**Background**

Mine clearance crews sweep ground on foot with hand detectors. Our start-up wants a mine detection drone: a six-rotor aircraft that carries a metal-detecting search coil close over the soil while its pilot stands at a safe distance. The first units must reach working crews soon. We expect to build 20 a year.

**Goals**

- Hold the coil's underside 40 mm above the soil, with the landing feet at least 100 mm clear of it.
- Tilt the coil at least 10 degrees to follow a bank.
- Search a strip at least 200 mm wide in one pass.
- Hover for 0.16 h (about ten minutes) on a 22.2 V pack, drawing 650 W.
- Give a total thrust of at least 2.5 times the take-off weight.
- Keep the aircraft's own metal from masking a find.
- Let a crew change the pack without tools, and take off the search gear with hand tools.

**Constraints**

- Take-off mass 4.5 kg, with pack and search gear.
- No more than 1,050 mm across the turning propellers and 850 mm tall when standing.
- Withstand 10 N sideways on one foot in a drifting touchdown.
- Withstand 10 N from a tussock against the coil, from ahead or from the side, and carry 0.1 kg of soil and grass on it.
- Work in dust, blown sand, dew and short showers.
- A switch on the aircraft and one on the pilot's radio must each stop every rotor and any other powered motion.
- A mid-priced product: cost matters, but a crew must be able to repair it piece by piece.
- Processes and suppliers are open.

The designer's answer:

**What the brief asks of the structure**

While searching, the coil hangs 60 mm or more below the feet, yet the aircraft must land on those feet. So the coil has to move. I design for feet 110 mm above the soil, which puts the coil 70 mm below them. Four loads size the structure: full thrust on a rotor, 10 N on a foot, 10 N on the coil, and the soil on the coil.

**Getting the coil below the feet and back**

1. **A folding arm carries the coil.** A fixed coil would meet the ground before the feet. A coil on a winch would swing and couldn't be tilted.

2. **The arm has an elbow.** The shoulder stands 374 mm above the feet's soles and the coil's sole hangs 245 mm below the wrist. A single 220 mm link would have to swing 54 degrees to lift the coil level with the soles, which carries the wrist 178 mm sideways. Two 110 mm links fold instead. For take-off and landing the servos fold the elbow to 110 degrees, which holds the wrist 65 mm from the shoulder's plumb line and the coil level, about 20 mm above the soles. Parked, the elbow stands at 102 degrees and the coil's edge is under 2 mm from level ground, which stops the arm from sinking further without power. Straight, the links put the coil 91 mm below the feet. A base joint turns the arm and a wrist joint tilts the coil.

3. **Four servos of one size drive it.** At working depth the coil is 444 mm below the shoulder.

| Joint | Demand from 10 N on the coil | Servo peak |
|---|---|---|
| Shoulder | 10 × 0.444 = 4.4 N m | 5.6 N m |
| Elbow, at most | 10 × 0.355 = 3.6 N m | 4.4 N m |
| Wrist | 10 × 0.245 = 2.5 N m | 3.0 N m |
| Base, coil 85 mm out | 10 × 0.085 = 0.9 N m | 2.3 N m |

   The shoulder gets a brushless servo. The links are one nylon piece used twice. Each forks over a servo, with one cheek on the horn and the other on an acetal bush.

4. **A bearing takes the arm's tilting moment, not the base servo.** The push is 4.9 N m at the base (10 × 0.488). On a 20 × 31 × 5 crossed roller bearing that counts as about 10 + 2 × 4.9 / 0.0255 = 394 N, against a static rating of 1,290 N. An aluminium cup gives it a true seat in the printed box.

**A coil that hears the soil**

5. **Two ring channels hold the windings.** The transmit winding is 222 mm across inside, which sets the strip's width.

6. **Metal stays away from it.** Three phenolic laminate struts, 200 mm long, separate coil and wrist. The legs are carbon tube, whose eddy currents die before the detector listens. They end inside plastic feet, 120 mm above the working coil.

**Six rotors inside 1,050 mm**

7. **Propellers of 305 mm stand at a radius of 320 mm.** Neighbouring tips pass 15 mm apart and the span is 2 × 320 + 305 = 945 mm. Propellers of 356 mm with the same gap would span 1,098 mm.

8. **Each motor is to give 23 N.** Six would give 138 N against a weight of about 46 N. In hover, 650 W / 6 at 5,100 rpm is at most 0.20 N m a motor, which is good for 0.3 N m steadily. There is no gearbox.

9. **The arms are 14 × 12 mm tubes of 7075 aluminium.** Full thrust bends one by 23 × 0.233 = 5.4 N m at the outer collar, or 43 MPa. Carbon would save about 75 g over six tubes. I chose aluminium because the end notch that clocks the motor pod can be milled without splitting layers.

10. **Two aluminium plates, 20 mm apart, grip two collars on each tube.** The collars' centres are 30 mm apart, so thrust puts 23 × 268 / 30 = 205 N on the outer one. The plates pass this across the hub in metal.

**Three legs on alternate arms**

The legs splay 15 degrees, so the triangle of their soles reaches 180 mm from the centre at its sides. I put the centre of mass 530 mm up and 10 mm off the middle. Ten newtons at a foot then tip the aircraft with 10 × 0.53 = 5.3 N m, and its weight holds it with 46 × (0.180 - 0.010) = 7.8 N m. Nearly upright legs, at 2.3 degrees, would reach 110 mm and hold only 4.6 N m. At 12 degrees they would hold enough, but the coil's rim would touch the right front leg as the elbow straightens.

11. **The leg clamps are bonded to their tubes as well as pinched.** Ten newtons at a foot twist the tube by 10 × 0.632 = 6.3 N m. That is about 0.5 MPa in the clamp's glue and 1.1 MPa in the two collars'. Bolts through the tube would cross the motor leads.

**Search gear that comes off**

12. **It hangs from a milled hanger on two 5 mm steel posts.** A cross bolt and one plug release it. The coil's push is 10 × 0.588 = 5.9 N m at the hanger's mouth, and about 1.1 kg of gear, hanging up to 130 mm ahead of the posts, adds 1.4 N m. Shared by two posts, that is about 300 MPa, so they are hardened. Metal limiters in the bottom cover keep this load out of the plastic.

**Power, stop and leads**

13. **The pack is six cells, 5.8 Ah, or 129 Wh.** It lies under a top that one thumb screw and a bayonet hold. The uneven bayonet fits one way only, so the compass keeps its heading. The pack's plug sits outside the rear wall, below the propellers, and is the main disconnect.

14. **Motor leads run inside the tubes** to a speed controller under each motor. Each pair has its own 30 A fuse under the power board. On the main fuse alone, a short in one circuit could drop the aircraft.

15. **Both stop switches act through the autopilot's safety circuit.** It blanks all six throttles, and its own wire opens the servos' supply.

16. **The arm's harness is tied on both sides of every joint**, with free loops between. No splice or plug flexes.

**Making 20 a year**

Moulds wouldn't pay at this number.

- Shells, rim, lid and coil housing: PETG, filament printed, each on a flat face or rim.
- Collars, leg clamps, feet, battery tray and the flat lids of two boxes: ASA, filament printed. Clamps lie so that the layers run round the tube.
- Pods, boxes, links and tripod hub: PA12, powder printed, with openings that let the powder out. Pod bores are reamed.
- Plates and retainer: laser-cut aluminium. The turret is also bent, then drilled in a jig because its holes lie near the bends.
- Bearing seats and posts: turned. Hanger: milled.
- Bought: motors, propellers, controllers, servos, bearing, pack, avionics, rangefinder, connectors, fuses and leg tube.

**Assembly and service**

1. Build each rotor arm on the bench: motor, pod, tube, controller, cap. Bond the leg clamps and collars in a jig, and pinch the leg clamps.
2. Fit pillars, power board and battery socket to the lower plate. Stand the arms on their collars' pegs, plug them in and bolt down the upper plate.
3. Close the shells; add battery tray, rim band, bottom cover and hanger.
4. Build the search gear from its base outward, push its posts into the hanger, and fit cross bolt and plug.
5. Bond legs and feet, then fit the propellers.
6. Strap in the pack, turn the top shut, set its thumb screw and plug in last. The same steps change a pack.

**Check against the brief**

- Coil 40 mm up, feet 100 mm clear: the arm reaches this with the feet at 110 mm; holding it in flight is to be tested.
- Tilt of 10 degrees: met; the joints allow 15 degrees at working depth.
- Strip of 200 mm: to be tested. The winding is 222 mm across, but its sensitivity at the edge is unproven.
- Hover of 0.16 h: to be tested. At the estimated 666 W it takes 107 of 129 Wh, more than the four fifths usually drawn from a pack; at 616 W it would take 99 Wh.
- Draw of 650 W: narrowly missed on the estimate, 30 A × 22.2 V = 666 W. At 4.5 kg it would be about 666 × (4.5 / 4.74)^1.5 = 616 W, only 5% under the limit, so it is to be measured in hover.
- Thrust: not shown. 6 × 23 N is about three times the weight, but 9,000 rpm needs 9,000 / 460 = 19.6 V plus the windings' drop. The pack's sag at full current must be worked out.
- Own metal masking a find: to be tested.
- Pack without tools, search gear with hand tools: met.
- Mass of 4.5 kg: missed; I estimate 4.74 kg. Carbon rotor tubes must save 75 g, once their notches and their stiffness against a leg's 6.3 N m twist pass a load test. Thinner shells and boxes must save the other 165 g, which the scales must confirm. The model that follows has neither saving.
- Size: met, 945 mm across and 743 mm tall.
- 10 N on a foot: to be tested. The glue stresses above are low, but the leg's sockets and bonds are still to be proof-loaded.
- 10 N on the coil: to be tested. With the coil 85 mm out, the arm's weight and the soil bring the shoulder's demand to about 5.0 N m. Its current limit of 4 A gives 7.6 × 4 / 5.4 = 5.6 N m; 3.5 A would fall just short, at 4.9 N m. At their limits the four servos draw 1.2 + 4 + 2.3 + 1.6 = 9.1 A of the 12 V regulator's 10 A. The detector board and rangefinder must share the other 0.9 A, so their draw is to be measured.
- 0.1 kg on the coil: met. Even at the arm's full 220 mm, head and soil (0.45 kg) need 1.0 N m and the links about 0.3 N m; the shoulder holds 2.5 N m.
- Dust, sand and showers: to be tested. The base joint has a grease-filled gap seal and the body has drains, but the motors are open.
- Stop switches: missed on the aircraft; the radio's is to be tested. Both act on the throttles and on the servos' supply. The aircraft's own switch sits inside the ring of propellers, 20 mm below their plane, so it must move to where a hand can reach it safely, such as a leg.
- Price: not costed.
- Repair piece by piece: missed at the legs and the coil's struts. Each leg is bonded to its foot and clamp, and the clamp to a rotor tube with two bonded collars, so a broken leg costs them all. The struts are bonded to the tripod hub and the coil's housing, so a broken strut costs hub and coil too. Legs and struts need joints that a crew can undo, without metal near the coil.

Trade-offs:

- The servos have no brakes, so the arm sinks when stopped. On the ground the coil then comes to rest on the soil.
- At touchdown the coil clears level ground by about 20 mm, so higher stones and tufts touch it first. Whether crews have landing spots that smooth and level is still to be asked of the buyer.
- Landing spots must be nearly level. A drifting touchdown could still tip the aircraft while its rotors lift more than about (7.8 - 5.3) / 0.180 = 14 N, and at first contact they lift nearly 46 N. The autopilot must cut that lift at once, for no reach of the legs can replace this; drifting touchdowns are then to be tested.
- A blown rotor fuse leaves five rotors; landing on them is to be tested.

design.py (build123d, millimetres) builds the pieces and their assembly, and ends with product, the parts list, where each made piece names the folder of its shop programs. Its other words: bodies: what moves as one, the first standing still; joins: how the copies of a body hold; joints: a tree, each at 0 in the pose drawn; cables: drawn only; order: each copy with the way it comes from, and how far; show: about six seconds of the product at work; yearly: how many are made in a year; spec: the ratings, loads, sizes and flows of such a product; drives: what moves each axis; tools: tool points with their payload; balances: it walks, flies, swims or balances. Part 1 of 4:

FILE: design.py
"""Mine detection hexacopter: six rotors on a bucket body, three stilt legs, and a four-axis servo arm that carries a search coil."""

import math

from build123d import *


# ---- The aircraft: x runs along the right front rotor tube, y aft to the hanger, z = 0 on the tubes' axes
HEADING = -30
HUB_HEIGHT = 632
ROTORS = 6
MOTOR_RADIUS = 320
BLADE_ANGLES = (2, 30, 150, 103, 139, 53)
TUBE_D, TUBE_WALL = 14, 1
TUBE_ROOT, TUBE_BORE_CHAMFER = 45, 0.4
TUBE_NOTCH = 14.8
KEYWAY_W, KEYWAY_L = 3, 4  # a notch in the tube's outer end clocks the pod; nothing crosses the bore, in which the leads lie
BOND = 0.05  # glue line: root collars and leg clamps are bonded to their tube in a jig that enters the notch, and then pinched
WALL = 2
FIT = 0.2  # play between printed pieces
M2_CLOSE, M2_CLEAR, M3_CLEAR = 2.2, 2.4, 3.4
INSERT_D, INSERT_L, INSERT_HOLE_L = 4, 4, 6  # M3 heat-set insert
LIMITER_BORE, LIMITER_PRESS = 3.2, 0.06  # knurled metal compression limiters carry an M3 screw's preload through plastic
PILOT_22, PILOT_29, CLEAR_22, CLEAR_29 = 1.8, 2.3, 2.6, 3.3  # thread-forming screws 2.2 and 2.9
NUT_POCKET, HEAD_POCKET, COUNTERSINK = 5.7, 6.2, 6.72  # M3 nut across flats, cap head, ISO 10642 head

# ---- Body
BODY_BOTTOM, COVER_SEAM, BAND_SEAM, BAND_TOP, RING_TOP = -72, -60, 50, 73, 91
BODY_R, BODY_TAPER = 92, 1 / 16
BAND_PROUD, BAND_GROOVES = 0.6, (58, 65)
SPIGOT_WALL, SPIGOT_L = 1.6, 9
RING_R, RING_CROWN_R, RING_OPENING_R = 100, 81, 72.5
LID_Z, LID_R, LID_SCREW_R = 78, 84, 78
LID_FLANGE, LID_LAND = 1.2, 5  # the lid's rim is bedded in sealant
SCUPPER_ANGLES, SCUPPER = (105, 165), (5, 3.5)  # they drain the lid's dish overboard
SHELL_ANGLES = (30, 150, 270)  # lugs and rim screws
BAND_SCREW_Z, RING_SCREW_Z = BAND_SEAM - SPIGOT_L / 2, BAND_TOP - SPIGOT_L / 2
BAYONET_ANGLES, BAYONET_TURN, BAYONET_PEG = (40, 180, 290), 8, (6, 1.6)  # uneven, so that top and compass go on one way only; a peg's root and height
THUMB_SCREW_ANGLE = 150
LUG_T, LUG_W, LUG_TIP = 4, 12, 76
PUCK_AT, PUCK_D, PUCK_H = (49, 29), 52, 11
POST_D, POST_H = 6, 20
POST_FOOT, POST_FOOT_H, POST_PAD, POST_PAD_T = 14, 6, 18, 2  # screw centres and thickness of foot and pad
PUCK_LEAD_AT, WHIP_AT = (48, -36), (2, 38)
AERIAL_ANGLE, AERIAL_Z, AERIAL_PADS = 15, -27, (91, 95.5)
SMA_D, SMA_L, SMA_DEPTH, SMA_NUT = 6.35, 11.4, 4.5, (7.9, 1.8)  # SMA bulkhead socket, 1/4-36: barrel, the plug's depth, the panel nut
RADIO = (22, 10, 38)
PLUG_SLOT = (7, 4.8)  # passes a four-pole 1.25 mm plug
ARMING_ANGLE, ARMING_Z, ARMING_PAD_R, ARMING_LEAD_Z = 210, 24, 99, 61.5

# ---- Hub
PLATE_R, PLATE_T, CLAMP_H = 90, 2, 10
PLATE_FACE = CLAMP_H + PLATE_T
CLAMP_RADII, CLAMP_L, CLAMP_W, CLAMP_GAP, CLAMP_BOLT_Y = (52, 82), 10, 28, 0.6, 10.5
CLAMP_PEG_Y, CLAMP_PEG_D, CLAMP_PEG_HOLE = 5.2, 2.2, 2.5
PILLAR_R, PILLAR_L = 82, 50
WINDOW_R, WINDOW = 66.5, (17, 24, 4)  # cable ways between the tubes
SLOT = (14, 16, 3)  # lightening slots under the tubes
POWER_BOARD_HOLES, POWER_BOARD_HOLE = (36, 21), 3.2
POWER_BOARD_D, POWER_BOARD_T, POWER_SPACER = 84, 2, 5
POWER_BOARD_Z = POWER_SPACER - CLAMP_H
LOWER_BORE, UPPER_BORE = 30, POWER_BOARD_D + 2  # the power board lifts out through the upper plate
ARM_SOCKET_R, ARM_SOCKET_PITCH = 20, 3.5  # pins of the three-pole MR30 sockets
BATTERY_PAD = (5.5, 9)
POWER_PLUG_R = 42
ROTOR_FUSE, ROTOR_FUSE_R = (10, 3, 3), 33  # one for each rotor, soldered under the power board
CLINCH_HOLE, TRAY_EARS, TRAY_SPACER = 4.2, (154, 44), 4
TRAY_Z = PLATE_FACE + TRAY_SPACER
BATTERY = (140, 50, 54)
STRAP_X, STRAP_W, STRAP_T = 36, 16, 1.5
MAIN_SOCKET, MAIN_SOCKET_AT, MAIN_PLUG_IN = (28, 14, 20), (90, 78, 2.5), 8  # QS8 class; angle, radius and height of its back
SOCKET_BLOCK, SOCKET_BOLTS = (46, 14), 37
PACK_LEAD_D, PACK_LEAD_X, PACK_LEAD_Z = 6.5, 7, 59.5  # 8 AWG
RECEIVER_AT, RECEIVER = (0, -48), (36, 18, 9)
MONITOR_AT, MONITOR = (-30, 45), (30, 20, 7)

# ---- Lower bay
FLOOR_Z = BODY_BOTTOM + WALL
COVER_SEAT_D, COVER_SEAT_H, COVER_LIMITER_D = 11, -PLATE_FACE - PILLAR_L - BODY_BOTTOM, 6
COVER_WASHER = (9, 3.2, 0.8)  # ISO 7093
DRAIN_D, DRAIN_R, DRAIN_ANGLES = 4, 85, (0, 60, 120, 180, 240, 300)
DAMPERS, DAMPER_D, DAMPER_H, DAMPER_NECK = (78, 40), 12, 14, 6
PILOT_TRAY, AUTOPILOT = (90, 52), (68, 44, 15)
PILOT_TRAY_Z = FLOOR_Z + DAMPER_H
COMPUTER_AT, COMPUTER, COMPUTER_HOLES, COMPUTER_BOSS = (0, -58), (65, 30, 1.6), (58, 23), 6
LOGIC_REGULATOR_AT, LOGIC_REGULATOR = (64, -8), (20, 36, 10)
TOOL_SOCKET_AT, TOOL_SOCKET, TOOL_SOCKET_OUT, TOOL_PLUG, TOOL_PLUG_IN = (-46, 44), (16.2, 12, 24), 9, (13.8, 9.6, 19.6), 9.6  # six poles at 4.2 mm pitch
BIG_GROMMET, HARNESS_GROMMET, SMALL_GROMMET, PUCK_GROMMET = (16, 11, 21, 2), (12, 6, 15, 1.5), (12, 4.2, 15, 1.5), (12, 2.5, 15, 1.5)  # hole, bore, flange, flange thickness; the plugs pass the bare holes
TIE_W, TIE_T, TIE_HEAD, TIE_LOCK, DATA_TIE_X = 2.5, 1, 4.7, (5, 3.6), 43.5  # cable ties as strain relief
CURLED_LEAD_D, DATA_LEAD_D, PUCK_LEAD_D, COIL_LEAD_D = 10, 3, 2.5, 4

# ---- Motor pod, about the motor's axis
POD_D, POD_TOP_D, POD_BOTTOM, POD_SEAM, POD_TOP = 48, 46.4, -15.5, -9, 35
POD_FLOOR, MOTOR_Z, MOTOR_ROOM_D, ESC_ROOM_D = 5, 9, 43.6, 41
POD_VENT_ANGLE, POD_VENT_Z, POD_VENT = 52, -1.5, (2.5, 11)
SLEEVE_END, SLEEVE_W, SLEEVE_BEVEL, TUBE_STOP = -60, 28, (8, 5.5), -28
POD_SLIT_END = -37
POD_BORE = TUBE_D + 0.03  # reamed as far as the slit goes, to push onto the tube by hand
MOTOR_PILOT_H, MOTOR_LIMITER_D, MOTOR_FLANGE_D, MOTOR_FLANGE_T, FLANGE_ROOM_D = 1.5, 5, 8, 1, 34  # the motor's seat, and its screws' flanged limiters
NOSE_AT, NOSE_R = (11, 0, 2.5), 17.5
PINCH_X, PINCH_Z, PINCH_GRIP, SLIT = (-50, -41), -10.3, 7, 1
CAP_SCREW_Y, PHASE_X, ESC = 17, 12, (30, 16, 6)
MOTOR_D, MOTOR_H, MOTOR_BASE_D, MOTOR_BASE_T, MOTOR_HOLES_R = 42, 31, 36, 4, 12.5
STATOR_D, BEARING_TUBE_D, SHAFT_D, STUD_L = 35, 14, 6, 22
PROP_D, PROP_HUB_D, PROP_HUB_H = 305, 16, 8.5
BLADE = [(4, 10, 5, 12, 0), (20, 15, 4, 22, 0), (40, 25, 3, 22, 0), (60, 29, 2.6, 17, 0), (80, 27.5, 2.3, 13, 0), (100, 24, 2, 10, 0.2), (120, 19, 1.7, 9, 0.5),
         (138, 13, 1.4, 8, 0.9), (PROP_D / 2, 4, 1, 7, 1.3)]  # radius, chord, thickness, blade angle, rise
ROTOR_TUBE_L = MOTOR_RADIUS + TUBE_STOP - TUBE_ROOT

# ---- Legs
LEG_CLAMP_R, LEG_CLAMP_L, LEG_CLAMP_TOP, LEG_CLAMP_BOTTOM = 200, 42, 18, -34
LEG_CLAMP_CROWN, LEG_CLAMP_W = 13, 32
LEG_SEAT, LEG_SOCKET, LEG_SPLAY, LEG_L = (3, 0, -10.3), 30, 15, 577
LEG_PINCH_Z, LEG_PINCH_GRIP = 11, 5
FOOT_H, FOOT_SOLE_R, FOOT_SHOULDER, FOOT_R, FOOT_TOP_R = 117, 8, 14, 19.5, 13.5
LEG_REACH = (HUB_HEIGHT + LEG_SEAT[2] - FOOT_SOLE_R * math.sin(math.radians(LEG_SPLAY))) / math.cos(math.radians(LEG_SPLAY))

# ---- Hanger
HANGER_Y, HANGER_H, HANGER_FLANGE, HANGER_STEM, HANGER_EAR_R = 70, 42, 4, (21.5, 10, 2.5), 7.5
HANGER_SCREWS = [(-12, -13), (12, -13), (0, PILLAR_R - HANGER_Y)]
HANGER_BORE, HANGER_BORE_L, HANGER_LEAD_IN, HANGER_PIN_Z, HANGER_PIN_HOLE = 5.1, 18, 0.4, 11, 2.7
HANGER_POST_D, HANGER_POST_L, HANGER_POST_X, HANGER_POST_THREAD, HANGER_POST_CHAMFER = 5, 106, 5.75, 8, 0.4

# ---- Tool base, about the base joint at the underside of the long box
BASE_AT = (-35, -14, 418 - HUB_HEIGHT)
BASE_X, BASE_W, BASE_SEAM, BASE_SHOULDER, BASE_H = (-65, 50), 50, 35, 48, 63
BASE_NOSE_R, BASE_BROW, BASE_BEVEL, BASE_RAMP, BASE_LID_BOSS = 22, 1.5, 2, (40, 5), 4.5
BASE_LID_SCREWS = [(-58.5, -15), (-58.5, 15), (42, 1)]
SERVO_BOARD, SERVO_BOARD_AT = (60, 42), (-23, 0, 47)
SERVO_BOARD_HOLES = [(x, y) for x in (-26, 4) for y in (-17, 17)]
BUS_PEG_X, BUS_PEG_Y, BUS_PEG_D, SIDE_PLUG_Y = 24.8, 3.85, 3, 15.5  # the bus socket's two pegs, and the small sockets beside it
HARNESS_X, DATA_HOLE_Y, LOOP_HOLE, FEED_HOLE_X, BOARD_LEAD_Z = -34, -12, (36, 13), -33, 51
FEED_SLOT = (12, 7)  # passes an XT30
BREATHER_AT, BREATHER = (-30, -21.5), (4, 1.5, 2.5)  # a drip nipple under the floor: diameter, bore, and how far it hangs down
DETECTOR_X, DETECTOR_Y, DETECTOR_Z = (BASE_X[1], 88), (-3, 64), (-14, 45)
BOX_LID_T, BOX_LID_SINK = 3, 1.6
JOINT_WALL, JOINT_BOSS, JOINT_PILOT = 4, 11, 9.7  # where box is screwed to box
DETECTOR_SCREWS = [(y, z) for y in (3, 19) for z in (7, 29)]  # y, z into the long box
DETECTOR_BOARD, DETECTOR_BOARD_AT, DETECTOR_BOARD_HOLES = 48, (59, 28.5, 15.5), 40
COIL_LEAD_AT, DETECTOR_FEED_AT, DETECTOR_FEED_Z, EYE_AT = (67, 22), (76, 36), 29, (63, -16)
COIL_PLUG_Y, COIL_PLUG_Z = 13.5, (27.5, 17.5)  # the upright sockets of the two windings
REAR_X, REAR_Y, REAR_Z = (8, 84), (DETECTOR_Y[1], 99), (9, 69)
REAR_SCREWS = [(x, z) for x in (57, 73) for z in (16, 39)]  # x, z into the detector box
REAR_EAR_Z, REAR_EAR = 21, 15
TOOL_REGULATOR_AT, TOOL_REGULATOR = (37, 39), (26, 14, 42)  # x, z
TOOL_INLET, REAR_OUTLET = (77, 32), (15, 50)  # y, z and x, z
POSTS_AT = (-BASE_AT[0], HANGER_Y - BASE_AT[1], REAR_Z[0] + WALL)
HANGER_POST_PIN = BODY_BOTTOM - HANGER_H + HANGER_PIN_Z - BASE_AT[2] - POSTS_AT[2]
BOARD_T, BOARD_HOLE = 1.6, 2.7

# ---- Bus servo: the output is z, the case lies toward -x
SERVO_NOSE, SERVO_TAIL, SERVO_W, SERVO_T = 11.5, 38.5, 32, 32
RAIL_T, RAIL_Y, RAIL_HOLES, CORE_W, CORE_TAIL = 26, 13.5, (-6.5, -14.5, -22.5, -30.5), 22, 33.5
HORN_D, HORN_Z, HORN_HOLES_R, IDLER_Z, IDLER_SEAT = 22, 20, 8, 19.7, 1
BUS_PLUG = (-22, 5.5, -18.5)

# ---- Arm
SHOULDER_DROP, LINK_L, WRIST_DROP = 44, 110, 28
SHOULDER_POSE, ELBOW_POSE, WRIST_POSE = 24, -102, 80  # parked: the ground under the coil stops the unpowered arm
CHEEK_T, CHEEK_R, CHEEK_W, CHEEK_L, WEB_T, NECK_W = 3, 11.5, 27, 50, 3.5, 19
NECK_WINDOW, NECK_RIB, HAUNCH_L = 10, 2.4, 8  # the neck's two windows, the rib between them, and the haunch from each cheek
CRADLE_T, CRADLE_W = 3, SERVO_W + 1
HORN_SLEEVE_D = 3.5  # knurled brass sleeves take the horn screws' preload and pass the torque into the nylon
BUSH_D, BUSH_BORE, BUSH_FLANGE_D, BUSH_FLANGE_T = 8, 3.2, 12, 1.2
BUSH_L = HORN_Z + CHEEK_T + 0.3 - IDLER_Z + IDLER_SEAT

# ---- Turret, in the shoulder servo's coordinates: a bent U whose two forked tabs lie on the servo's rails
TURRET_T, TURRET_R, TURRET_GAP = 2, 2, 2.2  # sheet, inside radius, and room for the screws' heads over the servo's tail
TURRET_BACK = -SERVO_TAIL - TURRET_GAP - TURRET_T
TURRET_TAB_X = (TURRET_BACK + TURRET_T + TURRET_R, RAIL_HOLES[2] + 3)
TURRET_HOLES = [(x, y) for x in RAIL_HOLES[2:] for y in (-RAIL_Y, RAIL_Y)]
WING_X, WING_OUT, WING_BAR = (-36, -27), 7.5, 3.5  # an eye on each tab; the harness is tied to the upper bar of the rear one
WING_EYE, WING_EYE_Y = (3, 4), -19.5

# ---- The arm's harness runs on the idler side, and is tied on both sides of every joint
WIRE_D, HARNESS_WIRES = 1.5, (8, 6, 4, 4)  # how many cross the base, the shoulder, the elbow and the wrist
TIE_BAR, TIE_SLOT = 5, (3.5, 2)  # a tie passes round a bar between two slots
LINK_TIE_X, SADDLE_X, SADDLE_L, FORK_TIE_X = 36, 60, 10, 19

# ---- Base joint: a crossed roller bearing in the long box's floor takes the arm's weight and tilting moment, and the servo only turns it
# 10 N on the working coil are 4.9 N m, which count as 390 N against a static rating of 1290 N.
BEARING_BORE, BEARING_D, BEARING_W, BEARING_RING = 20, 31, 5, 1.5
SEAT_D, JOURNAL_D, SEAT_CHAMFER = BEARING_D + 0.01, BEARING_BORE - 0.01, 0.3  # H7 and h6
BEARING_Z, BEARING_PROUD, BEARING_RELIEF, BEARING_BLOCK_X = 0.5, 0.2, 0.3, (-28, 23)
CUP_D, CUP_STEP_D, CUP_SHOULDER, CUP_FOOT = 42, 34, 1.5, -0.7
JOURNAL_BORE, JOURNAL_PILOT_D, JOURNAL_PILOT_L = 7, 10, 1.8
RETAINER_T, CUP_SCREW_R, RETAINER_SCREW_R, RETAINER_EAR, RETAINER_ANGLES = 1.5, 18.5, 24, 5.6, (55, 180, 305)
RETAINER_Z = BEARING_Z + BEARING_W
CUP_H, LIP_D, COLLAR_D = RETAINER_Z - BEARING_PROUD, BEARING_D - 2 * BEARING_RING, BEARING_BORE + 2 * BEARING_RING
GAP_SEAL_D = COLLAR_D + 0.5  # the cup closes in on the journal's collar, and a grease-filled gap keeps sand out
TURRET_TOP = -TURRET_BACK - SHOULDER_DROP
BASE_SERVO_Z = RETAINER_Z + HORN_Z
BASE_RAIL_SINK, BASE_RAIL_HOLE = 4.5, 2.6
LEDGE_X, LEDGE_Y, SHIM_T = (19, 38), 17.5, 0.5
LEDGE_Z = BASE_SERVO_Z - RAIL_T / 2 - SHIM_T

# ---- Search head, hanging from the wrist's axis
TRIPOD_D, TRIPOD_H, FORK_T, TRIPOD_SCREW_R = 80, 29, 3, 33
TRIPOD_TOP = -WRIST_DROP - FORK_T
FORK_BASE_T, FORK_BLEND, TRIPOD_NOTCH = 4, 2, (12, 4)
RANGEFINDER = (35, 21, 13)
STRUT_D, STRUT_L, STRUT_LEAN, STRUT_ANGLES, STRUT_FOOT_R = 8, 200, 20, (45, 135, 225), 95
COIL_SOLE, COIL_TRAY_H, COIL_COVER_H, COIL_WALL = -245, 9, 4, 1.6
WORKING_GAP, FOOT_CLEARANCE = 40, 110  # in flight, from the soil to the coil and to the feet
COIL_RINGS, SPOKE_W = ((109, 123), (64, 81)), 22
JUNCTION_ANGLE, JUNCTION_SPAN, JUNCTION_H, JUNCTION_R, COIL_GLAND = 315, 46, 18, 125, (88, 301)  # the gland by radius and angle
SOCKET_D, SOCKET_L, STRUT_FOOT_Z = 12, 26, 14
COIL_PIN_D, COIL_PIN_H, COIL_PIN_TURN = 3, 2, 4  # the tray's three pins stand so many degrees beside the struts
COIL_SLOT_L = 5  # the cover takes them in radial slots, which centre it however unevenly the two prints shrink
TRANSMIT_WIRE, TRANSMIT_PITCH, TRANSMIT_TURNS = 0.5, 0.57, 13  # bare copper, its greatest size over enamel and bonding coat (IEC 60317), turns
RECEIVE_WIRE, RECEIVE_PITCH, RECEIVE_TURNS, LAYERS = 0.2, 0.25, 34, 2
RESIN_W, RESIN_TOP, LEAD_WAY_W = 4.5, 1.8, 7
TRANSMIT_FORMER, RECEIVE_FORMER = (inner + COIL_WALL + 0.5 for inner, _ in COIL_RINGS)
RECEIVE_OUTSIDE = RECEIVE_FORMER + LAYERS * RECEIVE_PITCH

UP = (Align.CENTER, Align.CENTER, Align.MIN)
DOWN = (Align.CENTER, Align.CENTER, Align.MAX)


def wall_r(z):
    """The body's outside radius at height z."""
    return BODY_R + (z - BODY_BOTTOM) * BODY_TAPER


def polar(r, angle):
    return r * math.cos(math.radians(angle)), r * math.sin(math.radians(angle))


def corners(length, width):
    return [(i * length / 2, j * width / 2) for i in (-1, 1) for j in (-1, 1)]


def facing(at, way):
    """A place whose z points along way."""
    return Location(Plane(at, z_dir=way))


def radial(angle, r, z):
    """A place on the body's wall: z points outward, y upward."""
    return Rot(0, 0, angle) * Location(Plane((r, 0, z), x_dir=(0, 1, 0), z_dir=(1, 0, 0)))


def section(points):
    """A closed outline in the XZ plane, to revolve or extrude."""
    with BuildSketch(Plane.XZ) as outline:
        Polygon(*points, align=None)
    return outline.sketch


def span(x, y, z):
    """A block between two values on each axis."""
    return Solid.make_box(x[1] - x[0], y[1] - y[0], z[1] - z[0], Plane((x[0], y[0], z[0])))


def inset(limits, low, high):
    return limits[0] + low, limits[1] - high


def ring_r(d, count):
    """The circle on which so many wires lie side by side."""
    return 0.52 * d / math.sin(math.pi / count)


FLIP = Rot(180, 0, 0)
TUBE_ANGLES = [360 / ROTORS * k for k in range(ROTORS)]
WINDOW_ANGLES = [a + 180 / ROTORS for a in TUBE_ANGLES]
CLAMP_BOLTS = [Rot(0, 0, a) * Pos(r, y) for a in TUBE_ANGLES for r in CLAMP_RADII for y in (-CLAMP_BOLT_Y, CLAMP_BOLT_Y)]
CLAMP_PEGS = [Rot(0, 0, a) * Pos(r, y) for a in TUBE_ANGLES for r in CLAMP_RADII for y in (-CLAMP_PEG_Y, CLAMP_PEG_Y)]
BLOCK_BOLTS = [(s * SOCKET_BOLTS / 2, PILLAR_R) for s in (-1, 1)]
BOARD_BOLTS = corners(*POWER_BOARD_HOLES)
SHELL_SCREWS = [polar(PILLAR_R, a) for a in SHELL_ANGLES]
HANGER_PILLARS = [(x, y + HANGER_Y) for x, y in HANGER_SCREWS]
COVER_PILLARS = [polar(PILLAR_R, a) for a in (210, 330)]
TRAY_SCREWS = corners(*TRAY_EARS)
LID_SCREWS = [polar(LID_SCREW_R, a + 60) for a in SHELL_ANGLES]
POST_SCREWS, PUCK_SCREWS = [(0, s * POST_FOOT / 2) for s in (-1, 1)], [(s * POST_PAD / 2, 0) for s in (-1, 1)]
BUS_PEGS = [(BUS_PEG_X, s * BUS_PEG_Y) for s in (-1, 1)]
CUP_SCREWS = [polar(CUP_SCREW_R, 30 + 60 * k) for k in range(6)]
RETAINER_SCREWS = [polar(RETAINER_SCREW_R, a) for a in RETAINER_ANGLES]
BUNDLES = [WIRE_D + 2 * ring_r(WIRE_D, count) for count in HARNESS_WIRES]
MOTOR_HOLES = [polar(MOTOR_HOLES_R, 45 + 90 * k) for k in range(4)]
HORN_HOLES = [polar(HORN_HOLES_R, 90 * k) for k in range(4)]
TRIPOD_SCREWS = [polar(TRIPOD_SCREW_R, 90 * k) for k in range(4)]
BASE_SERVO_HOLES = [(-x, y) for x in RAIL_HOLES[2:] for y in (-RAIL_Y, RAIL_Y)]
DETECTOR_LID_SCREWS = [(y, z) for y in inset(DETECTOR_Y, 4.5, 4.5) for z in inset(DETECTOR_Z, 4.5, 4.5)]
REAR_LID_SCREWS = [(x, z) for x in inset(REAR_X, 4.5, 4.5) for z in inset(REAR_Z, 4.5, 4.5)]
LEG_AXIS = Pos(*LEG_SEAT) * Rot(0, -LEG_SPLAY, 0)
STRUT_AXES = [Rot(0, 0, a) * Pos(STRUT_FOOT_R, 0, STRUT_FOOT_Z) * Rot(0, -STRUT_LEAN, 0) for a in STRUT_ANGLES]  # from the coil's sole
COIL_PINS = [Rot(0, 0, a + COIL_PIN_TURN) * Pos(STRUT_FOOT_R, 0) for a in STRUT_ANGLES]


# ---------------------------------------------------------------- body

def shell_lug(side):
    """A gusseted lug on a hub plate's outer face, above (1) or below (-1), with its screw sunk in the gusset."""
    face, root = side * PLATE_FACE, wall_r(side * PLATE_FACE) - WALL / 2
    tip = face + side * (LUG_T + root - LUG_TIP)
    with BuildPart() as lug:
        extrude(section([(LUG_TIP, face), (root, face), (wall_r(tip) - WALL / 2, tip), (LUG_TIP, face + side * LUG_T)]), LUG_W / 2, both=True)
        with Locations(facing((PILLAR_R, 0, face + side * LUG_T), (0, 0, side))):
            Cylinder(COUNTERSINK / 2, 30, align=UP, mode=Mode.SUBTRACT)
            Cone(M3_CLEAR / 2, COUNTERSINK / 2, (COUNTERSINK - M3_CLEAR) / 2, align=DOWN, mode=Mode.SUBTRACT)
            Cylinder(M3_CLEAR / 2, 30, mode=Mode.SUBTRACT)
    return lug.part


def rim_boss(z, rise):
    """A boss behind a spigot for one radial insert, with a gusset that rises to the wall."""
    outer, low = wall_r(z) - WALL - SPIGOT_WALL, z - SPIGOT_L / 2
    inner = wall_r(z) - WALL - INSERT_HOLE_L - 1.5
    with BuildPart() as boss:
        extrude(section([(inner, low), (outer, low), (outer + 0.4, z + rise), (inner, z + SPIGOT_L / 2)]), SPIGOT_L / 2, both=True)
    return boss.part


def socket_window():
    """The room of the battery socket in the shells' seam."""
    with BuildPart() as window:
        with Locations(radial(*MAIN_SOCKET_AT)):
            Box(MAIN_SOCKET[0] + 4 * FIT, MAIN_SOCKET[1] + 4 * FIT, 2 * MAIN_SOCKET[2], align=UP)
    return window.part


def bayonet_peg(angle, play=0):
    """A cone that stands in from the band's wall."""
    root, height = BAYONET_PEG[0] / 2 + play, BAYONET_PEG[1] + play
    with BuildPart() as peg:
        with Locations(radial(angle, wall_r(RING_SCREW_Z) - WALL + 0.4, RING_SCREW_Z)):
            Cone(root - height, root + 0.4, height + 0.4, align=DOWN)
    return peg.part


def limiter_hole(d, length):
    """The room of a limiter that is pressed in downward from z = 0, with its lead-in."""
    r = (d - LIMITER_PRESS) / 2
    with BuildPart() as hole:
        Cylinder(r, length, align=DOWN)
        Cone(r, r + 0.3, 0.3, align=DOWN)
    return hole.part


def make_bottom_cover():
    seam, lip = COVER_SEAM, COVER_SEAM + 5
    with BuildPart() as cover:
        revolve(section([(0, BODY_BOTTOM), (BODY_R - WALL, BODY_BOTTOM), (wall_r(FLOOR_Z), FLOOR_Z), (wall_r(seam), seam - 0.6), (wall_r(seam) - 0.6, seam),
                         (wall_r(seam) - WALL - FIT, seam), (wall_r(seam) - WALL - FIT, lip), (wall_r(seam) - WALL - FIT - SPIGOT_WALL, lip),
                         (wall_r(seam) - WALL - FIT - SPIGOT_WALL, seam - 1), (wall_r(seam - 3) - WALL, seam - 3), (wall_r(FLOOR_Z) - WALL, FLOOR_Z + 1),
                         (BODY_R - WALL - 1, FLOOR_Z), (0, FLOOR_Z)]), Axis.Z)
        with BuildSketch(Plane.XY.offset(FLOOR_Z)):  # seats of the five pillars' limiters
            with Locations(*HANGER_PILLARS, *COVER_PILLARS):
                Circle(COVER_SEAT_D / 2)
        extrude(amount=COVER_SEAT_H - WALL)
        with BuildSketch(Plane.XY.offset(FLOOR_Z)):  # computer bosses
            with Locations(COMPUTER_AT), Locations(*corners(*COMPUTER_HOLES)):
                Circle(3)
        extrude(amount=COMPUTER_BOSS)
        with BuildSketch(Plane.XY.offset(FLOOR_Z)):  # floor ribs
            with GridLocations(0, DAMPERS[1], 1, 2):
                Rectangle(DAMPERS[0] - DAMPER_D - 4, WALL)
        extrude(amount=3)
        with Locations(*[(x, y, BODY_BOTTOM + COVER_SEAT_H) for x, y in HANGER_PILLARS + COVER_PILLARS]):
            add(limiter_hole(COVER_LIMITER_D, COVER_SEAT_H), mode=Mode.SUBTRACT)
        with BuildSketch(Plane.XY.offset(BODY_BOTTOM)):  # the dampers' seats, and drains
            with Locations(*corners(*DAMPERS)):
                Circle(DAMPER_NECK / 2)
            with Locations(*[polar(DRAIN_R, a) for a in DRAIN_ANGLES]):
                Circle(DRAIN_D / 2)
        extrude(amount=WALL, mode=Mode.SUBTRACT)
        with Locations((*COMPUTER_AT, FLOOR_Z + COMPUTER_BOSS)), Locations(*corners(*COMPUTER_HOLES)):
            Cylinder(PILOT_22 / 2, COMPUTER_BOSS, align=DOWN, mode=Mode.SUBTRACT)
        with Locations((*TOOL_SOCKET_AT, BODY_BOTTOM)):  # the tool socket's cut-out
            Box(TOOL_SOCKET[0] + 2 * FIT, TOOL_SOCKET[1] + 2 * FIT, 10, mode=Mode.SUBTRACT)
    return cover.part


def make_lower_shell():
    lap, tip, low, high = wall_r(0) - WALL - FIT, AERIAL_PADS[0] - 6, AERIAL_Z - RADIO[1] / 2, AERIAL_Z + RADIO[1] / 2
    with BuildPart() as rib:
        extrude(section([(tip, low), (wall_r(low - 8) - WALL, low - 8), (wall_r(high) - WALL, high), (tip, high)]), WALL / 2, both=True)
    with BuildPart() as shell:
        revolve(section([(wall_r(COVER_SEAM) - WALL, COVER_SEAM), (wall_r(COVER_SEAM), COVER_SEAM), (wall_r(0), -0.4), (wall_r(0) - 0.4, 0), (lap, 0), (lap, 4),
                         (lap - 1.2, 4), (lap - 1.2, -1), (wall_r(-3) - WALL, -3)]), Axis.Z)
        with Locations(*[Rot(0, 0, a) for a in SHELL_ANGLES]):
            add(shell_lug(-1))
        with Locations(radial(AERIAL_ANGLE, AERIAL_PADS[0], AERIAL_Z)):  # flat seats for the radio and its aerial
            Cone(6, 8.5, 2.5, align=UP)
        with Locations(radial(AERIAL_ANGLE, AERIAL_PADS[1], AERIAL_Z)):
            Cone(7.5, 5.5, 2, align=DOWN)
            Cylinder(SMA_D / 2 + FIT, 20, mode=Mode.SUBTRACT)
        with Locations(*[Rot(0, 0, AERIAL_ANGLE) * Pos(0, s * (RADIO[0] / 2 + FIT + WALL / 2)) for s in (-1, 1)]):  # two ribs keep the radio from turning
            add(rib.part)
        add(socket_window(), mode=Mode.SUBTRACT)
        with Locations(*[radial(a, wall_r(0), 0) for a in TUBE_ANGLES]):
            Cylinder(TUBE_NOTCH / 2, 12, mode=Mode.SUBTRACT)
            Box(TUBE_NOTCH, 10, 12, align=(Align.CENTER, Align.MIN, Align.CENTER), mode=Mode.SUBTRACT)
    return shell.part


def make_upper_shell():
    with BuildPart() as shell:
        revolve(section([(wall_r(0) - WALL, 0), (wall_r(0), 0), (wall_r(BAND_SEAM), BAND_SEAM), (wall_r(BAND_SEAM) - WALL, BAND_SEAM)]), Axis.Z)
        with Locations(*[Rot(0, 0, a) for a in SHELL_ANGLES]):
            add(shell_lug(1))
        with Locations(radial(ARMING_ANGLE, ARMING_PAD_R, ARMING_Z)):  # flat seat of the arming switch
            Box(12, 24, 2.3, align=DOWN)
        with Locations(*[radial(a, wall_r(0), 0) for a in TUBE_ANGLES]):
            Cylinder(TUBE_NOTCH / 2, 12, mode=Mode.SUBTRACT)
        add(socket_window(), mode=Mode.SUBTRACT)
        with Locations(*[radial(a, wall_r(BAND_SCREW_Z) - 0.3, BAND_SCREW_Z) for a in SHELL_ANGLES]):
            Cylinder(M3_CLEAR / 2, 8, mode=Mode.SUBTRACT)
            Cylinder(HEAD_POCKET / 2, 3, align=UP, mode=Mode.SUBTRACT)
    return shell.part


def make_rim_band():
    low, out = BAND_SEAM - SPIGOT_L, lambda z: wall_r(z) + BAND_PROUD
    spigot = lambda z: wall_r(z) - WALL - FIT / 2
    grooves = [point for z in BAND_GROOVES for point in ((out(z), z - 0.7), (out(z) - 0.6, z), (out(z), z + 0.7))]
    with BuildPart() as band:
        revolve(section([(spigot(low) - SPIGOT_WALL, low), (spigot(low) - 0.4, low), (spigot(low), low + 0.6), (spigot(BAND_SEAM), BAND_SEAM),
                         (out(BAND_SEAM) - 0.5, BAND_SEAM), (out(BAND_SEAM), BAND_SEAM + 0.5), *grooves, (out(BAND_TOP), BAND_TOP - 0.6), (out(BAND_TOP) - 0.5, BAND_TOP),
                         (wall_r(BAND_TOP) - WALL, BAND_TOP), (wall_r(BAND_SEAM + 4) - WALL, BAND_SEAM + 4), (spigot(BAND_SEAM) - SPIGOT_WALL, BAND_SEAM + 1.5)]), Axis.Z)
        with Locations(*[Rot(0, 0, a) for a in SHELL_ANGLES]):
            add(rim_boss(BAND_SCREW_Z, 13))
        with Locations(*[radial(a, wall_r(BAND_SCREW_Z) - WALL, BAND_SCREW_Z) for a in SHELL_ANGLES]):
            Cylinder(INSERT_D / 2, 2 * INSERT_HOLE_L, mode=Mode.SUBTRACT)
        add([bayonet_peg(a) for a in BAYONET_ANGLES])
        with Locations(radial(THUMB_SCREW_ANGLE, wall_r(RING_SCREW_Z) - 0.3, RING_SCREW_Z)):
            Cylinder(M3_CLEAR / 2, 8, mode=Mode.SUBTRACT)
            Cylinder(HEAD_POCKET / 2, 3, align=UP, mode=Mode.SUBTRACT)
        with BuildSketch(Plane(radial(ARMING_ANGLE, wall_r(ARMING_LEAD_Z), ARMING_LEAD_Z))):
            RectangleRounded(*PLUG_SLOT, 1)
        extrude(amount=5, both=True, mode=Mode.SUBTRACT)
        with BuildSketch(Plane(radial(MAIN_SOCKET_AT[0], wall_r(BAND_TOP), BAND_TOP))):  # the pack's leads drop into a notch, side by side
            RectangleRounded(2 * PACK_LEAD_D + 4 * FIT, 2 * (BAND_TOP - PACK_LEAD_Z) + PACK_LEAD_D + 3 * FIT, PACK_LEAD_D / 2)
        extrude(amount=5, both=True, mode=Mode.SUBTRACT)
    return band.part


def make_top_ring():
    low, seat, land = BAND_TOP - SPIGOT_L, LID_Z + LID_FLANGE, RING_OPENING_R + LID_LAND
    spigot = lambda z: wall_r(z) - WALL - FIT
    inner, wall = spigot(low) - SPIGOT_WALL, wall_r(RING_SCREW_Z) - WALL
    boss, half, depth = wall - INSERT_HOLE_L - 1.5, BAYONET_PEG[0] / 2 + FIT, BAYONET_PEG[1] + FIT
    backing = wall - depth - 2 * SPIGOT_WALL
    with BuildPart() as pad:  # thickens the spigot behind a bayonet groove
        revolve(section([(backing, low), (inner + 0.5, low), (inner + 0.5, BAND_TOP + 2.5), (backing, BAND_TOP + 5)]), Axis.Z, BAYONET_TURN + 8)
    with BuildPart() as groove:  # from its entry, which is open downward, to the peg's seat
        revolve(section([(wall, RING_SCREW_Z - half), (wall, RING_SCREW_Z + half), (wall - depth, RING_SCREW_Z + half - depth), (wall - depth, RING_SCREW_Z - half + depth)]), Axis.Z, BAYONET_TURN + 2)
        add(span((wall - depth - 0.2, wall), (-half, half), (low, RING_SCREW_Z + half)))
    with BuildPart() as scupper:  # a rib through the hollow ring
        extrude(section([(RING_OPENING_R + 1, seat), (RING_R - 7, seat), (RING_CROWN_R - 0.5, RING_TOP - 1), (RING_OPENING_R + 1, RING_TOP - 1)]), SCUPPER[0] / 2 + SPIGOT_WALL, both=True)
    with BuildPart() as ring:
        revolve(section([(RING_OPENING_R, seat), (RING_OPENING_R, RING_TOP - 0.6), (RING_OPENING_R + 0.6, RING_TOP), (RING_CROWN_R, RING_TOP), (RING_R, BAND_TOP + 1.5),
                         (RING_R, BAND_TOP), (spigot(BAND_TOP), BAND_TOP), (spigot(low), low + 0.6), (spigot(low) - 0.4, low), (inner, low), (inner, BAND_TOP + 2),
                         (RING_CROWN_R - 0.8, RING_TOP - WALL), (RING_OPENING_R + WALL, RING_TOP - WALL), (RING_OPENING_R + WALL, seat + LID_LAND - 1), (land, seat + 1), (land, seat)]), Axis.Z)
        with Locations(*[Rot(0, 0, a - BAYONET_TURN - 4) for a in BAYONET_ANGLES]):
            add(pad.part)
        with Locations(*[Rot(0, 0, a - BAYONET_TURN) for a in BAYONET_ANGLES]):
            add(groove.part, mode=Mode.SUBTRACT)
        with Locations(Rot(0, 0, THUMB_SCREW_ANGLE)):  # boss of the thumb screw
            add(extrude(section([(boss, low), (inner + 0.5, low), (inner + 0.5, BAND_TOP + 2.5), (boss, BAND_TOP + 7.5)]), SPIGOT_L / 2, both=True, mode=Mode.PRIVATE))
        with Locations(radial(THUMB_SCREW_ANGLE, wall, RING_SCREW_Z)):
            Cylinder(INSERT_D / 2, 2 * INSERT_HOLE_L, mode=Mode.SUBTRACT)
        with Locations(*[Rot(0, 0, a) for a in SCUPPER_ANGLES]):
            add(scupper.part)
        with Locations(*[radial(a, RING_OPENING_R - 1, LID_Z + WALL + SCUPPER[1] / 2) for a in SCUPPER_ANGLES]):
            Box(*SCUPPER, RING_R - RING_OPENING_R, align=UP, mode=Mode.SUBTRACT)
        with Locations(*[(x, y, seat) for x, y in LID_SCREWS]):  # bosses of the lid
            Cylinder(4.2, RING_TOP - seat - 1.5, align=UP)
            Cylinder(INSERT_D / 2, INSERT_HOLE_L, align=UP, mode=Mode.SUBTRACT)
    return ring.part


def make_lid():
    with BuildPart() as lid:
        Cylinder(LID_R, LID_FLANGE, align=UP)
        Cylinder(RING_OPENING_R - FIT, WALL, align=UP)  # the dish's floor stands above the joint
        with BuildSketch():
            with Locations(*LID_SCREWS):
                Circle(M3_CLEAR / 2)
            with Locations(PUCK_AT), Locations(*POST_SCREWS):
                Circle(CLEAR_22 / 2)
            with Locations(PUCK_LEAD_AT):
                Circle(PUCK_GROMMET[0] / 2)
            with Locations(WHIP_AT):
                Circle(2.1)
        extrude(amount=WALL, mode=Mode.SUBTRACT)
    return lid.part


def make_puck_post():
    """Two screws at each end fix the compass's heading."""
    with BuildPart() as post:
        Cylinder(POST_D / 2, POST_H, align=UP)
        with BuildSketch():
            SlotCenterToCenter(POST_FOOT, POST_D + 1, rotation=90)
        extrude(amount=POST_FOOT_H)
        with BuildSketch(Plane.XY.offset(POST_H)):
            SlotCenterToCenter(POST_PAD, POST_D + 2)
            with Locations(*PUCK_SCREWS):
                Circle(M2_CLOSE / 2, mode=Mode.SUBTRACT)
        extrude(amount=-POST_PAD_T)
        with Locations(*POST_SCREWS):
            Cylinder(PILOT_22 / 2, POST_FOOT_H - 0.9, align=UP, mode=Mode.SUBTRACT)
    return post.part


# ---------------------------------------------------------------- hub

def hub_plate(bore, window_angles, holes):
    """A round plate with the clamp bolts' holes, cable windows and lightening slots."""
    with BuildPart() as plate:
        with BuildSketch():
            Circle(PLATE_R)
            Circle(bore / 2, mode=Mode.SUBTRACT)
            with Locations(*[Rot(0, 0, a) * Pos(WINDOW_R, 0) for a in window_angles]):
                RectangleRounded(*WINDOW, mode=Mode.SUBTRACT)
            with PolarLocations(sum(CLAMP_RADII) / 2, ROTORS):
                RectangleRounded(*SLOT, mode=Mode.SUBTRACT)
            for d, places in [(M3_CLEAR, CLAMP_BOLTS), (M3_CLEAR, BLOCK_BOLTS), (CLINCH_HOLE, SHELL_SCREWS), *holes]:
                with Locations(*places):
                    Circle(d / 2, mode=Mode.SUBTRACT)
        extrude(amount=PLATE_T)
    return plate.part


def make_lower_plate():
    return hub_plate(LOWER_BORE, [a for a in WINDOW_ANGLES if a != 90], [(M3_CLEAR, HANGER_PILLARS + COVER_PILLARS + BOARD_BOLTS), (CLAMP_PEG_HOLE, CLAMP_PEGS)])


def make_upper_plate():
    return hub_plate(UPPER_BORE, WINDOW_ANGLES, [(CLINCH_HOLE, TRAY_SCREWS)])


def make_root_clamp():
    """A slit collar, bonded to its tube, that stands on two pegs in the lower plate; the plates' bolts draw it shut."""
    with BuildPart() as collar:
        with BuildSketch(Plane.YZ):
            Rectangle(CLAMP_W, 2 * CLAMP_H)
            Circle(TUBE_D / 2 + BOND, mode=Mode.SUBTRACT)
            Rectangle(CLAMP_W, CLAMP_GAP, align=(Align.MIN, Align.CENTER), mode=Mode.SUBTRACT)
        extrude(amount=CLAMP_L / 2, both=True)
        with Locations(facing((CLAMP_L / 2, 0, 0), (-1, 0, 0))):
            Cone(TUBE_D / 2 + BOND + 0.6, TUBE_D / 2 + BOND, 0.6, align=UP, mode=Mode.SUBTRACT)
        with GridLocations(0, 2 * CLAMP_BOLT_Y, 1, 2):
            Cylinder(M3_CLEAR / 2, 2 * CLAMP_H, mode=Mode.SUBTRACT)
        with Locations((0, -CLAMP_PEG_Y, -CLAMP_H), (0, CLAMP_PEG_Y, -CLAMP_H)):
            Cone(CLAMP_PEG_D / 2 - 0.6, CLAMP_PEG_D / 2, 0.9, align=DOWN)
    return collar.part


def make_socket_block():
    """In the hub's coordinates. It is bolted between the plates, and takes the push on the battery socket."""
    _, back, z = MAIN_SOCKET_AT
    half, seat = MAIN_SOCKET[0] / 2 + FIT / 2, z - MAIN_SOCKET[1] / 2 - FIT / 2
    with BuildPart() as block:
        with BuildSketch(Plane.XY.offset(-CLAMP_H)):
            with Locations((0, back - WALL + SOCKET_BLOCK[1] / 2)):
                RectangleRounded(*SOCKET_BLOCK, 3)
            with Locations(*BLOCK_BOLTS):
                Circle(M3_CLEAR / 2, mode=Mode.SUBTRACT)
            with Locations(HANGER_PILLARS[-1]):  # the pillar screw's head locates it
                Circle(HEAD_POCKET / 2, mode=Mode.SUBTRACT)
        extrude(amount=2 * CLAMP_H)
        add(span((-half, half), (back, PLATE_R), (seat, CLAMP_H)), mode=Mode.SUBTRACT)
        add(span((3 - half, half - 3), (back - WALL, back), (seat + 2, CLAMP_H)), mode=Mode.SUBTRACT)
    return block.part


def make_battery_tray():
    length, width = BATTERY[0] + 0.6, BATTERY[1] + 0.6
    with BuildPart() as tray:
        with BuildSketch():
            RectangleRounded(length + 2 * WALL, width + 2 * WALL, 3)
            with GridLocations(0, TRAY_EARS[1], 1, 2):
                SlotCenterToCenter(TRAY_EARS[0], 10)
            for (x, y), size in ((RECEIVER_AT, RECEIVER), (MONITOR_AT, MONITOR)):  # shelves
                with Locations((x, y - math.copysign(size[1] / 2, y))):
                    RectangleRounded(size[0] + 6, 2 * size[1] + 4, 2)
            with Locations(*TRAY_SCREWS):
                Circle(M3_CLEAR / 2, mode=Mode.SUBTRACT)
            with GridLocations(44, 0, 3, 1):
                RectangleRounded(26, 16, 5, mode=Mode.SUBTRACT)
        extrude(amount=WALL)
        with BuildSketch(Plane.XY.offset(WALL)):
            RectangleRounded(length + 2 * WALL, width + 2 * WALL, 3)
            Rectangle(length, width, mode=Mode.SUBTRACT)
        extrude(amount=8)
        with Locations(*corners(2 * STRAP_X, BATTERY[1] + 8)):  # the straps pass here
            Box(STRAP_W + 2, 10, 30, mode=Mode.SUBTRACT)
    return tray.part


def make_autopilot_tray():
    with BuildPart() as tray:
        with BuildSketch():
            RectangleRounded(*PILOT_TRAY, 5)
            RectangleRounded(48, 26, 5, mode=Mode.SUBTRACT)
            with Locations(*corners(*DAMPERS)):
                Circle(DAMPER_NECK / 2, mode=Mode.SUBTRACT)
        extrude(amount=PLATE_T)
    return tray.part


def make_power_board():
    with BuildPart() as board:
        with BuildSketch():
            Circle(POWER_BOARD_D / 2)
            with Locations(*BOARD_BOLTS):
                Circle(POWER_BOARD_HOLE / 2, mode=Mode.SUBTRACT)
        extrude(amount=POWER_BOARD_T)
    return board.part


# ---------------------------------------------------------------- rotor arms and legs

def tube(length):
    """Black 14 x 12 tube along z."""
    with BuildPart() as cut:
        with BuildSketch():
            Circle(TUBE_D / 2)
            Circle(TUBE_D / 2 - TUBE_WALL, mode=Mode.SUBTRACT)
        extrude(amount=length)
    return cut.part


def make_rotor_tube():
    """From the hub outward along z, with y upward."""
    with BuildPart() as arm:
        add(tube(ROTOR_TUBE_L))
        chamfer(arm.edges().filter_by(GeomType.CIRCLE).group_by(SortBy.RADIUS)[0], TUBE_BORE_CHAMFER)  # the leads pass these edges
        with BuildSketch(Plane.XZ), Locations((0, ROTOR_TUBE_L)):
            SlotOverall(2 * KEYWAY_L, KEYWAY_W, rotation=90)
        extrude(amount=-TUBE_D, mode=Mode.SUBTRACT)
    return arm.part


def make_leg():
    """Carbon, whose eddy currents have died before the detector listens."""
    return tube(LEG_L)


def pinch_way(grip):
    """The room of an M3 pinch bolt along y: its head at -y, its nut in a hexagon at +y."""
    with BuildPart() as way:
        with Locations(facing((0, -grip, 0), (0, -1, 0))):
            Cylinder(HEAD_POCKET / 2, 15, align=UP)
            Cylinder(M3_CLEAR / 2, 2 * grip, align=DOWN)
        with BuildSketch(Plane.XZ.offset(-grip)):
            RegularPolygon(NUT_POCKET / 2, 6, major_radius=False)
        extrude(amount=-15)
    return way.part

def make_motor_pod():
    with BuildPart() as sleeve:
        with BuildSketch(Plane.YZ.offset(SLEEVE_END)) as outline:
            Rectangle(SLEEVE_W, -2 * POD_BOTTOM)
            fillet(outline.vertices().group_by(Axis.Y)[-1], 12)
            fillet(outline.vertices().group_by(Axis.Y)[0], 3)
        extrude(amount=-SLEEVE_END)
        fillet(sleeve.faces().sort_by(Axis.X)[0].edges(), 2.8)
        extrude(section([(SLEEVE_END, -POD_BOTTOM - SLEEVE_BEVEL[1]), (SLEEVE_END + SLEEVE_BEVEL[0], -POD_BOTTOM), (SLEEVE_END, -POD_BOTTOM)]), SLEEVE_W, both=True, mode=Mode.SUBTRACT)
    pilot, floor = MOTOR_BASE_D / 2 + FIT, POD_FLOOR + MOTOR_FLANGE_T
    with BuildPart() as key:  # stays within the tube's wall
        with BuildSketch(Plane.XY.offset(TUBE_D / 2 - TUBE_WALL + FIT / 2)), Locations((TUBE_STOP, 0)):
            SlotOverall(2 * (KEYWAY_L - 2 * FIT), KEYWAY_W - FIT)
        extrude(amount=2 * TUBE_WALL)
    r, vents = POD_D / 2, [radial(s * POD_VENT_ANGLE, ESC_ROOM_D / 2 - 1, POD_VENT_Z) for s in (-1, 1)]
    with BuildPart() as pod:
        revolve(section([(0, POD_BOTTOM), (r, POD_BOTTOM), (r, POD_SEAM - 0.5), (r - 0.5, POD_SEAM), (r, POD_SEAM + 0.5), (r, MOTOR_Z), (POD_TOP_D / 2, POD_TOP), (0, POD_TOP)]), Axis.Z)
        fillet(pod.edges().filter_by(GeomType.CIRCLE).sort_by(Axis.Z)[0], 2.5)
        chamfer(pod.edges().filter_by(GeomType.CIRCLE).sort_by(Axis.Z)[-1], 0.4)
        add(sleeve.part)
        with BuildSketch(*[Plane(vent) for vent in vents]):  # a raised lip round each vent
            SlotOverall(POD_VENT[1] + 2.4, POD_VENT[0] + 2.4, rotation=90)
        extrude(amount=r - ESC_ROOM_D / 2 + 1.8)
        with Locations(NOSE_AT):
            Sphere(NOSE_R, rotation=(0, 0, 180))
        with Locations((0, 0, MOTOR_Z + MOTOR_PILOT_H)):
            Cylinder(MOTOR_ROOM_D / 2, POD_TOP, align=UP, mode=Mode.SUBTRACT)
            Cylinder(pilot, MOTOR_PILOT_H, align=DOWN, mode=Mode.SUBTRACT)  # centres the motor's base
            Cone(pilot, pilot + 0.5, 0.5, align=DOWN, mode=Mode.SUBTRACT)
        with Locations((0, 0, POD_FLOOR)):  # the controller's room, and that of the limiters' flanges
            Cylinder(ESC_ROOM_D / 2, 30, align=DOWN, mode=Mode.SUBTRACT)
            Cylinder(FLANGE_ROOM_D / 2, MOTOR_FLANGE_T, align=UP, mode=Mode.SUBTRACT)
        with BuildSketch(*[Plane(vent) for vent in vents]):
            SlotOverall(POD_VENT[1], POD_VENT[0], rotation=90)
        extrude(amount=8, mode=Mode.SUBTRACT)
        with Locations(*[(0, y, POD_BOTTOM + WALL) for y in (-CAP_SCREW_Y, CAP_SCREW_Y)]):
            Box(6, 8, floor - POD_BOTTOM - WALL, align=UP)
            Cylinder(PILOT_22 / 2, 7, align=UP, mode=Mode.SUBTRACT)
        with Locations(*[Pos(x, y, floor) * FLIP for x, y in MOTOR_HOLES]):  # four M3 on a 25 mm circle
            add(limiter_hole(MOTOR_LIMITER_D, MOTOR_Z - floor), mode=Mode.SUBTRACT)
        with BuildSketch(Plane.XY.offset(POD_FLOOR)):  # the shaft's end, leads and air
            Circle(4.5)
            with Locations((PHASE_X + 3, 0), (-PHASE_X - 3, 0)):
                RectangleRounded(10, 10.4, 2)
        extrude(amount=MOTOR_Z + MOTOR_PILOT_H - POD_FLOOR, mode=Mode.SUBTRACT)
        with Locations(facing((TUBE_STOP, 0, 0), (-1, 0, 0))):
            Cylinder(POD_BORE / 2, 40, align=UP, mode=Mode.SUBTRACT)
            Cylinder(TUBE_D / 2 + FIT, TUBE_STOP - POD_SLIT_END, align=UP, mode=Mode.SUBTRACT)  # relieves the closed end, where the reamer runs out before the key
            Cylinder(TUBE_D / 2 - TUBE_WALL, 9, align=DOWN, mode=Mode.SUBTRACT)
        add(key.part)
        with Locations(facing((SLEEVE_END, 0, 0), (1, 0, 0))):
            Cone(TUBE_D / 2 + 0.6, TUBE_D / 2, 0.6, align=UP, mode=Mode.SUBTRACT)
        add(span((SLEEVE_END, POD_SLIT_END), (-SLIT / 2, SLIT / 2), (POD_BOTTOM, 0)), mode=Mode.SUBTRACT)
        with Locations(*[(x, 0, PINCH_Z) for x in PINCH_X]):
            add(pinch_way(PINCH_GRIP), mode=Mode.SUBTRACT)
    return pod.part


def make_pod_cap():
    # closes the pod from below and carries the speed controller
    with BuildPart() as cap:
        with BuildSketch():
            Circle(ESC_ROOM_D / 2 - FIT)
            with Locations((0, -CAP_SCREW_Y), (0, CAP_SCREW_Y)):
                Circle(CLEAR_22 / 2, mode=Mode.SUBTRACT)
            with Locations(*corners(17, 24)):
                SlotOverall(9, 5, mode=Mode.SUBTRACT)
        extrude(amount=WALL)
    return cap.part


def make_leg_clamp():
    bore = TUBE_D / 2 + BOND
    with BuildPart() as clamp:
        with BuildSketch(Plane.YZ):
            with Locations((0, LEG_CLAMP_TOP - LEG_CLAMP_CROWN)):
                Circle(LEG_CLAMP_CROWN)
            with BuildLine():
                side = Line((LEG_CLAMP_CROWN, LEG_CLAMP_TOP - LEG_CLAMP_CROWN), (LEG_CLAMP_W / 2, LEG_CLAMP_BOTTOM + 3))
                FilletPolyline(side @ 1, (LEG_CLAMP_W / 2, LEG_CLAMP_BOTTOM), (-LEG_CLAMP_W / 2, LEG_CLAMP_BOTTOM), (-LEG_CLAMP_W / 2, LEG_CLAMP_BOTTOM + 3), radius=2.5)
                Polyline((-LEG_CLAMP_W / 2, LEG_CLAMP_BOTTOM + 3), (-LEG_CLAMP_CROWN, LEG_CLAMP_TOP - LEG_CLAMP_CROWN), side @ 0)
            make_face()
        extrude(amount=LEG_CLAMP_L / 2, both=True)
        chamfer([edge for face in clamp.faces().filter_by(Axis.X) for edge in face.edges()], 0.8)
        with Locations(LEG_AXIS * Pos(0, 0, -LEG_SOCKET)):
            Cylinder(TUBE_D / 2 + 2.5, 10, align=UP)
            Cylinder(TUBE_D / 2 + FIT, LEG_SOCKET, align=UP, mode=Mode.SUBTRACT)
            Cone(TUBE_D / 2 + FIT + 0.6, TUBE_D / 2 + FIT, 0.6, align=UP, mode=Mode.SUBTRACT)
        with BuildSketch(Plane(LEG_AXIS)):  # a pitched roof lets the socket print lying, and takes spare glue
            Polygon((4, -6.2), (7.4, -2.8), (7.4, 2.8), (4, 6.2), align=None)
        extrude(amount=-LEG_SOCKET, mode=Mode.SUBTRACT)
        Cylinder(bore, LEG_CLAMP_L, rotation=(0, 90, 0), mode=Mode.SUBTRACT)
        with Locations(*[facing((s * LEG_CLAMP_L / 2, 0, 0), (-s, 0, 0)) for s in (-1, 1)]):
            Cone(bore + 0.5, bore, 0.5, align=UP, mode=Mode.SUBTRACT)
        Box(LEG_CLAMP_L, SLIT, LEG_CLAMP_TOP, align=UP, mode=Mode.SUBTRACT)
        with Locations((LEG_SEAT[0], 0, LEG_PINCH_Z)):
            add(pinch_way(LEG_PINCH_GRIP), mode=Mode.SUBTRACT)
    return clamp.part


def make_foot():
    bore, seat = TUBE_D / 2 + FIT, LEG_REACH - LEG_L  # the leg ends 120 above the working coil
    with BuildPart() as foot:
        with BuildSketch(Plane.XZ) as outline:
            with BuildLine():
                Polyline((FOOT_TOP_R, FOOT_H), (bore + 0.6, FOOT_H), (bore, FOOT_H - 0.6), (bore, seat), (bore - 3, seat), (bore - 3, seat - 4), (FOOT_R - 3.5, seat - 18),
                         (FOOT_R - 3, FOOT_SHOULDER + 2), (FOOT_SOLE_R - 1, 5), (0, 5), (0, 0), (FOOT_SOLE_R, 0), (FOOT_R, FOOT_SHOULDER))  # hollow under the leg's seat
                ThreePointArc((FOOT_R, FOOT_SHOULDER), (FOOT_R - 2, 66), (FOOT_TOP_R, FOOT_H))
            make_face()
            fillet(outline.vertices().sort_by_distance((FOOT_R, FOOT_SHOULDER))[0], 5)
            fillet(outline.vertices().sort_by_distance((FOOT_TOP_R, FOOT_H))[0], 4)
        revolve(axis=Axis.Z)
    return foot.part


# ---------------------------------------------------------------- hanger and tool base

def make_hanger():
    """Origin: the middle of the stem's lower end."""
    with BuildPart() as hanger:
        with BuildSketch(Plane.XY.offset(HANGER_H - HANGER_FLANGE)):
            Polygon(*HANGER_SCREWS, align=None)
            offset(amount=HANGER_EAR_R)
            with Locations(*HANGER_SCREWS):
                Circle(M3_CLEAR / 2, mode=Mode.SUBTRACT)
        extrude(amount=HANGER_FLANGE)
        with BuildSketch():
            RectangleRounded(*HANGER_STEM)
        extrude(amount=HANGER_H - HANGER_FLANGE)
        with Locations((-HANGER_POST_X, 0), (HANGER_POST_X, 0)):
            Cylinder(HANGER_BORE / 2, HANGER_BORE_L, align=UP, mode=Mode.SUBTRACT)
            Cone(HANGER_BORE / 2 + HANGER_LEAD_IN, HANGER_BORE / 2, HANGER_LEAD_IN, align=UP, mode=Mode.SUBTRACT)
        with Locations((0, 0, HANGER_PIN_Z)):
            Cylinder(HANGER_PIN_HOLE / 2, HANGER_STEM[0], rotation=(0, 90, 0), mode=Mode.SUBTRACT)
    return hanger.part


def make_hanger_post():
    with BuildPart() as post:
        Cylinder(HANGER_POST_D / 2, HANGER_POST_L, align=UP)
        chamfer(post.edges().filter_by(GeomType.CIRCLE), HANGER_POST_CHAMFER)
        Cylinder(1.5, HANGER_POST_THREAD, align=UP, mode=Mode.SUBTRACT)  # M3
        Cylinder(1.25, HANGER_POST_THREAD + 2, align=UP, mode=Mode.SUBTRACT)
        with Locations((0, 0, HANGER_POST_PIN)):
            Cylinder(HANGER_PIN_HOLE / 2, HANGER_POST_D, rotation=(0, 90, 0), mode=Mode.SUBTRACT)
    return post.part


def base_outline(inward, z, front=0):
    """The long box's plan at height z, moved inward by so much, and its front face by so much more."""
    with BuildSketch(Plane.XY.offset(z)) as plan:
        with Locations((sum(BASE_X) / 2, front / 2)):
            Rectangle(BASE_X[1] - BASE_X[0] - 2 * inward, BASE_W - 2 * inward - front)
        fillet(plan.vertices().sort_by_distance((BASE_X[1], -BASE_W / 2))[1:], 1.5)
        fillet(plan.vertices().sort_by_distance((BASE_X[1], -BASE_W / 2))[0], BASE_NOSE_R - inward)
    return plan.sketch
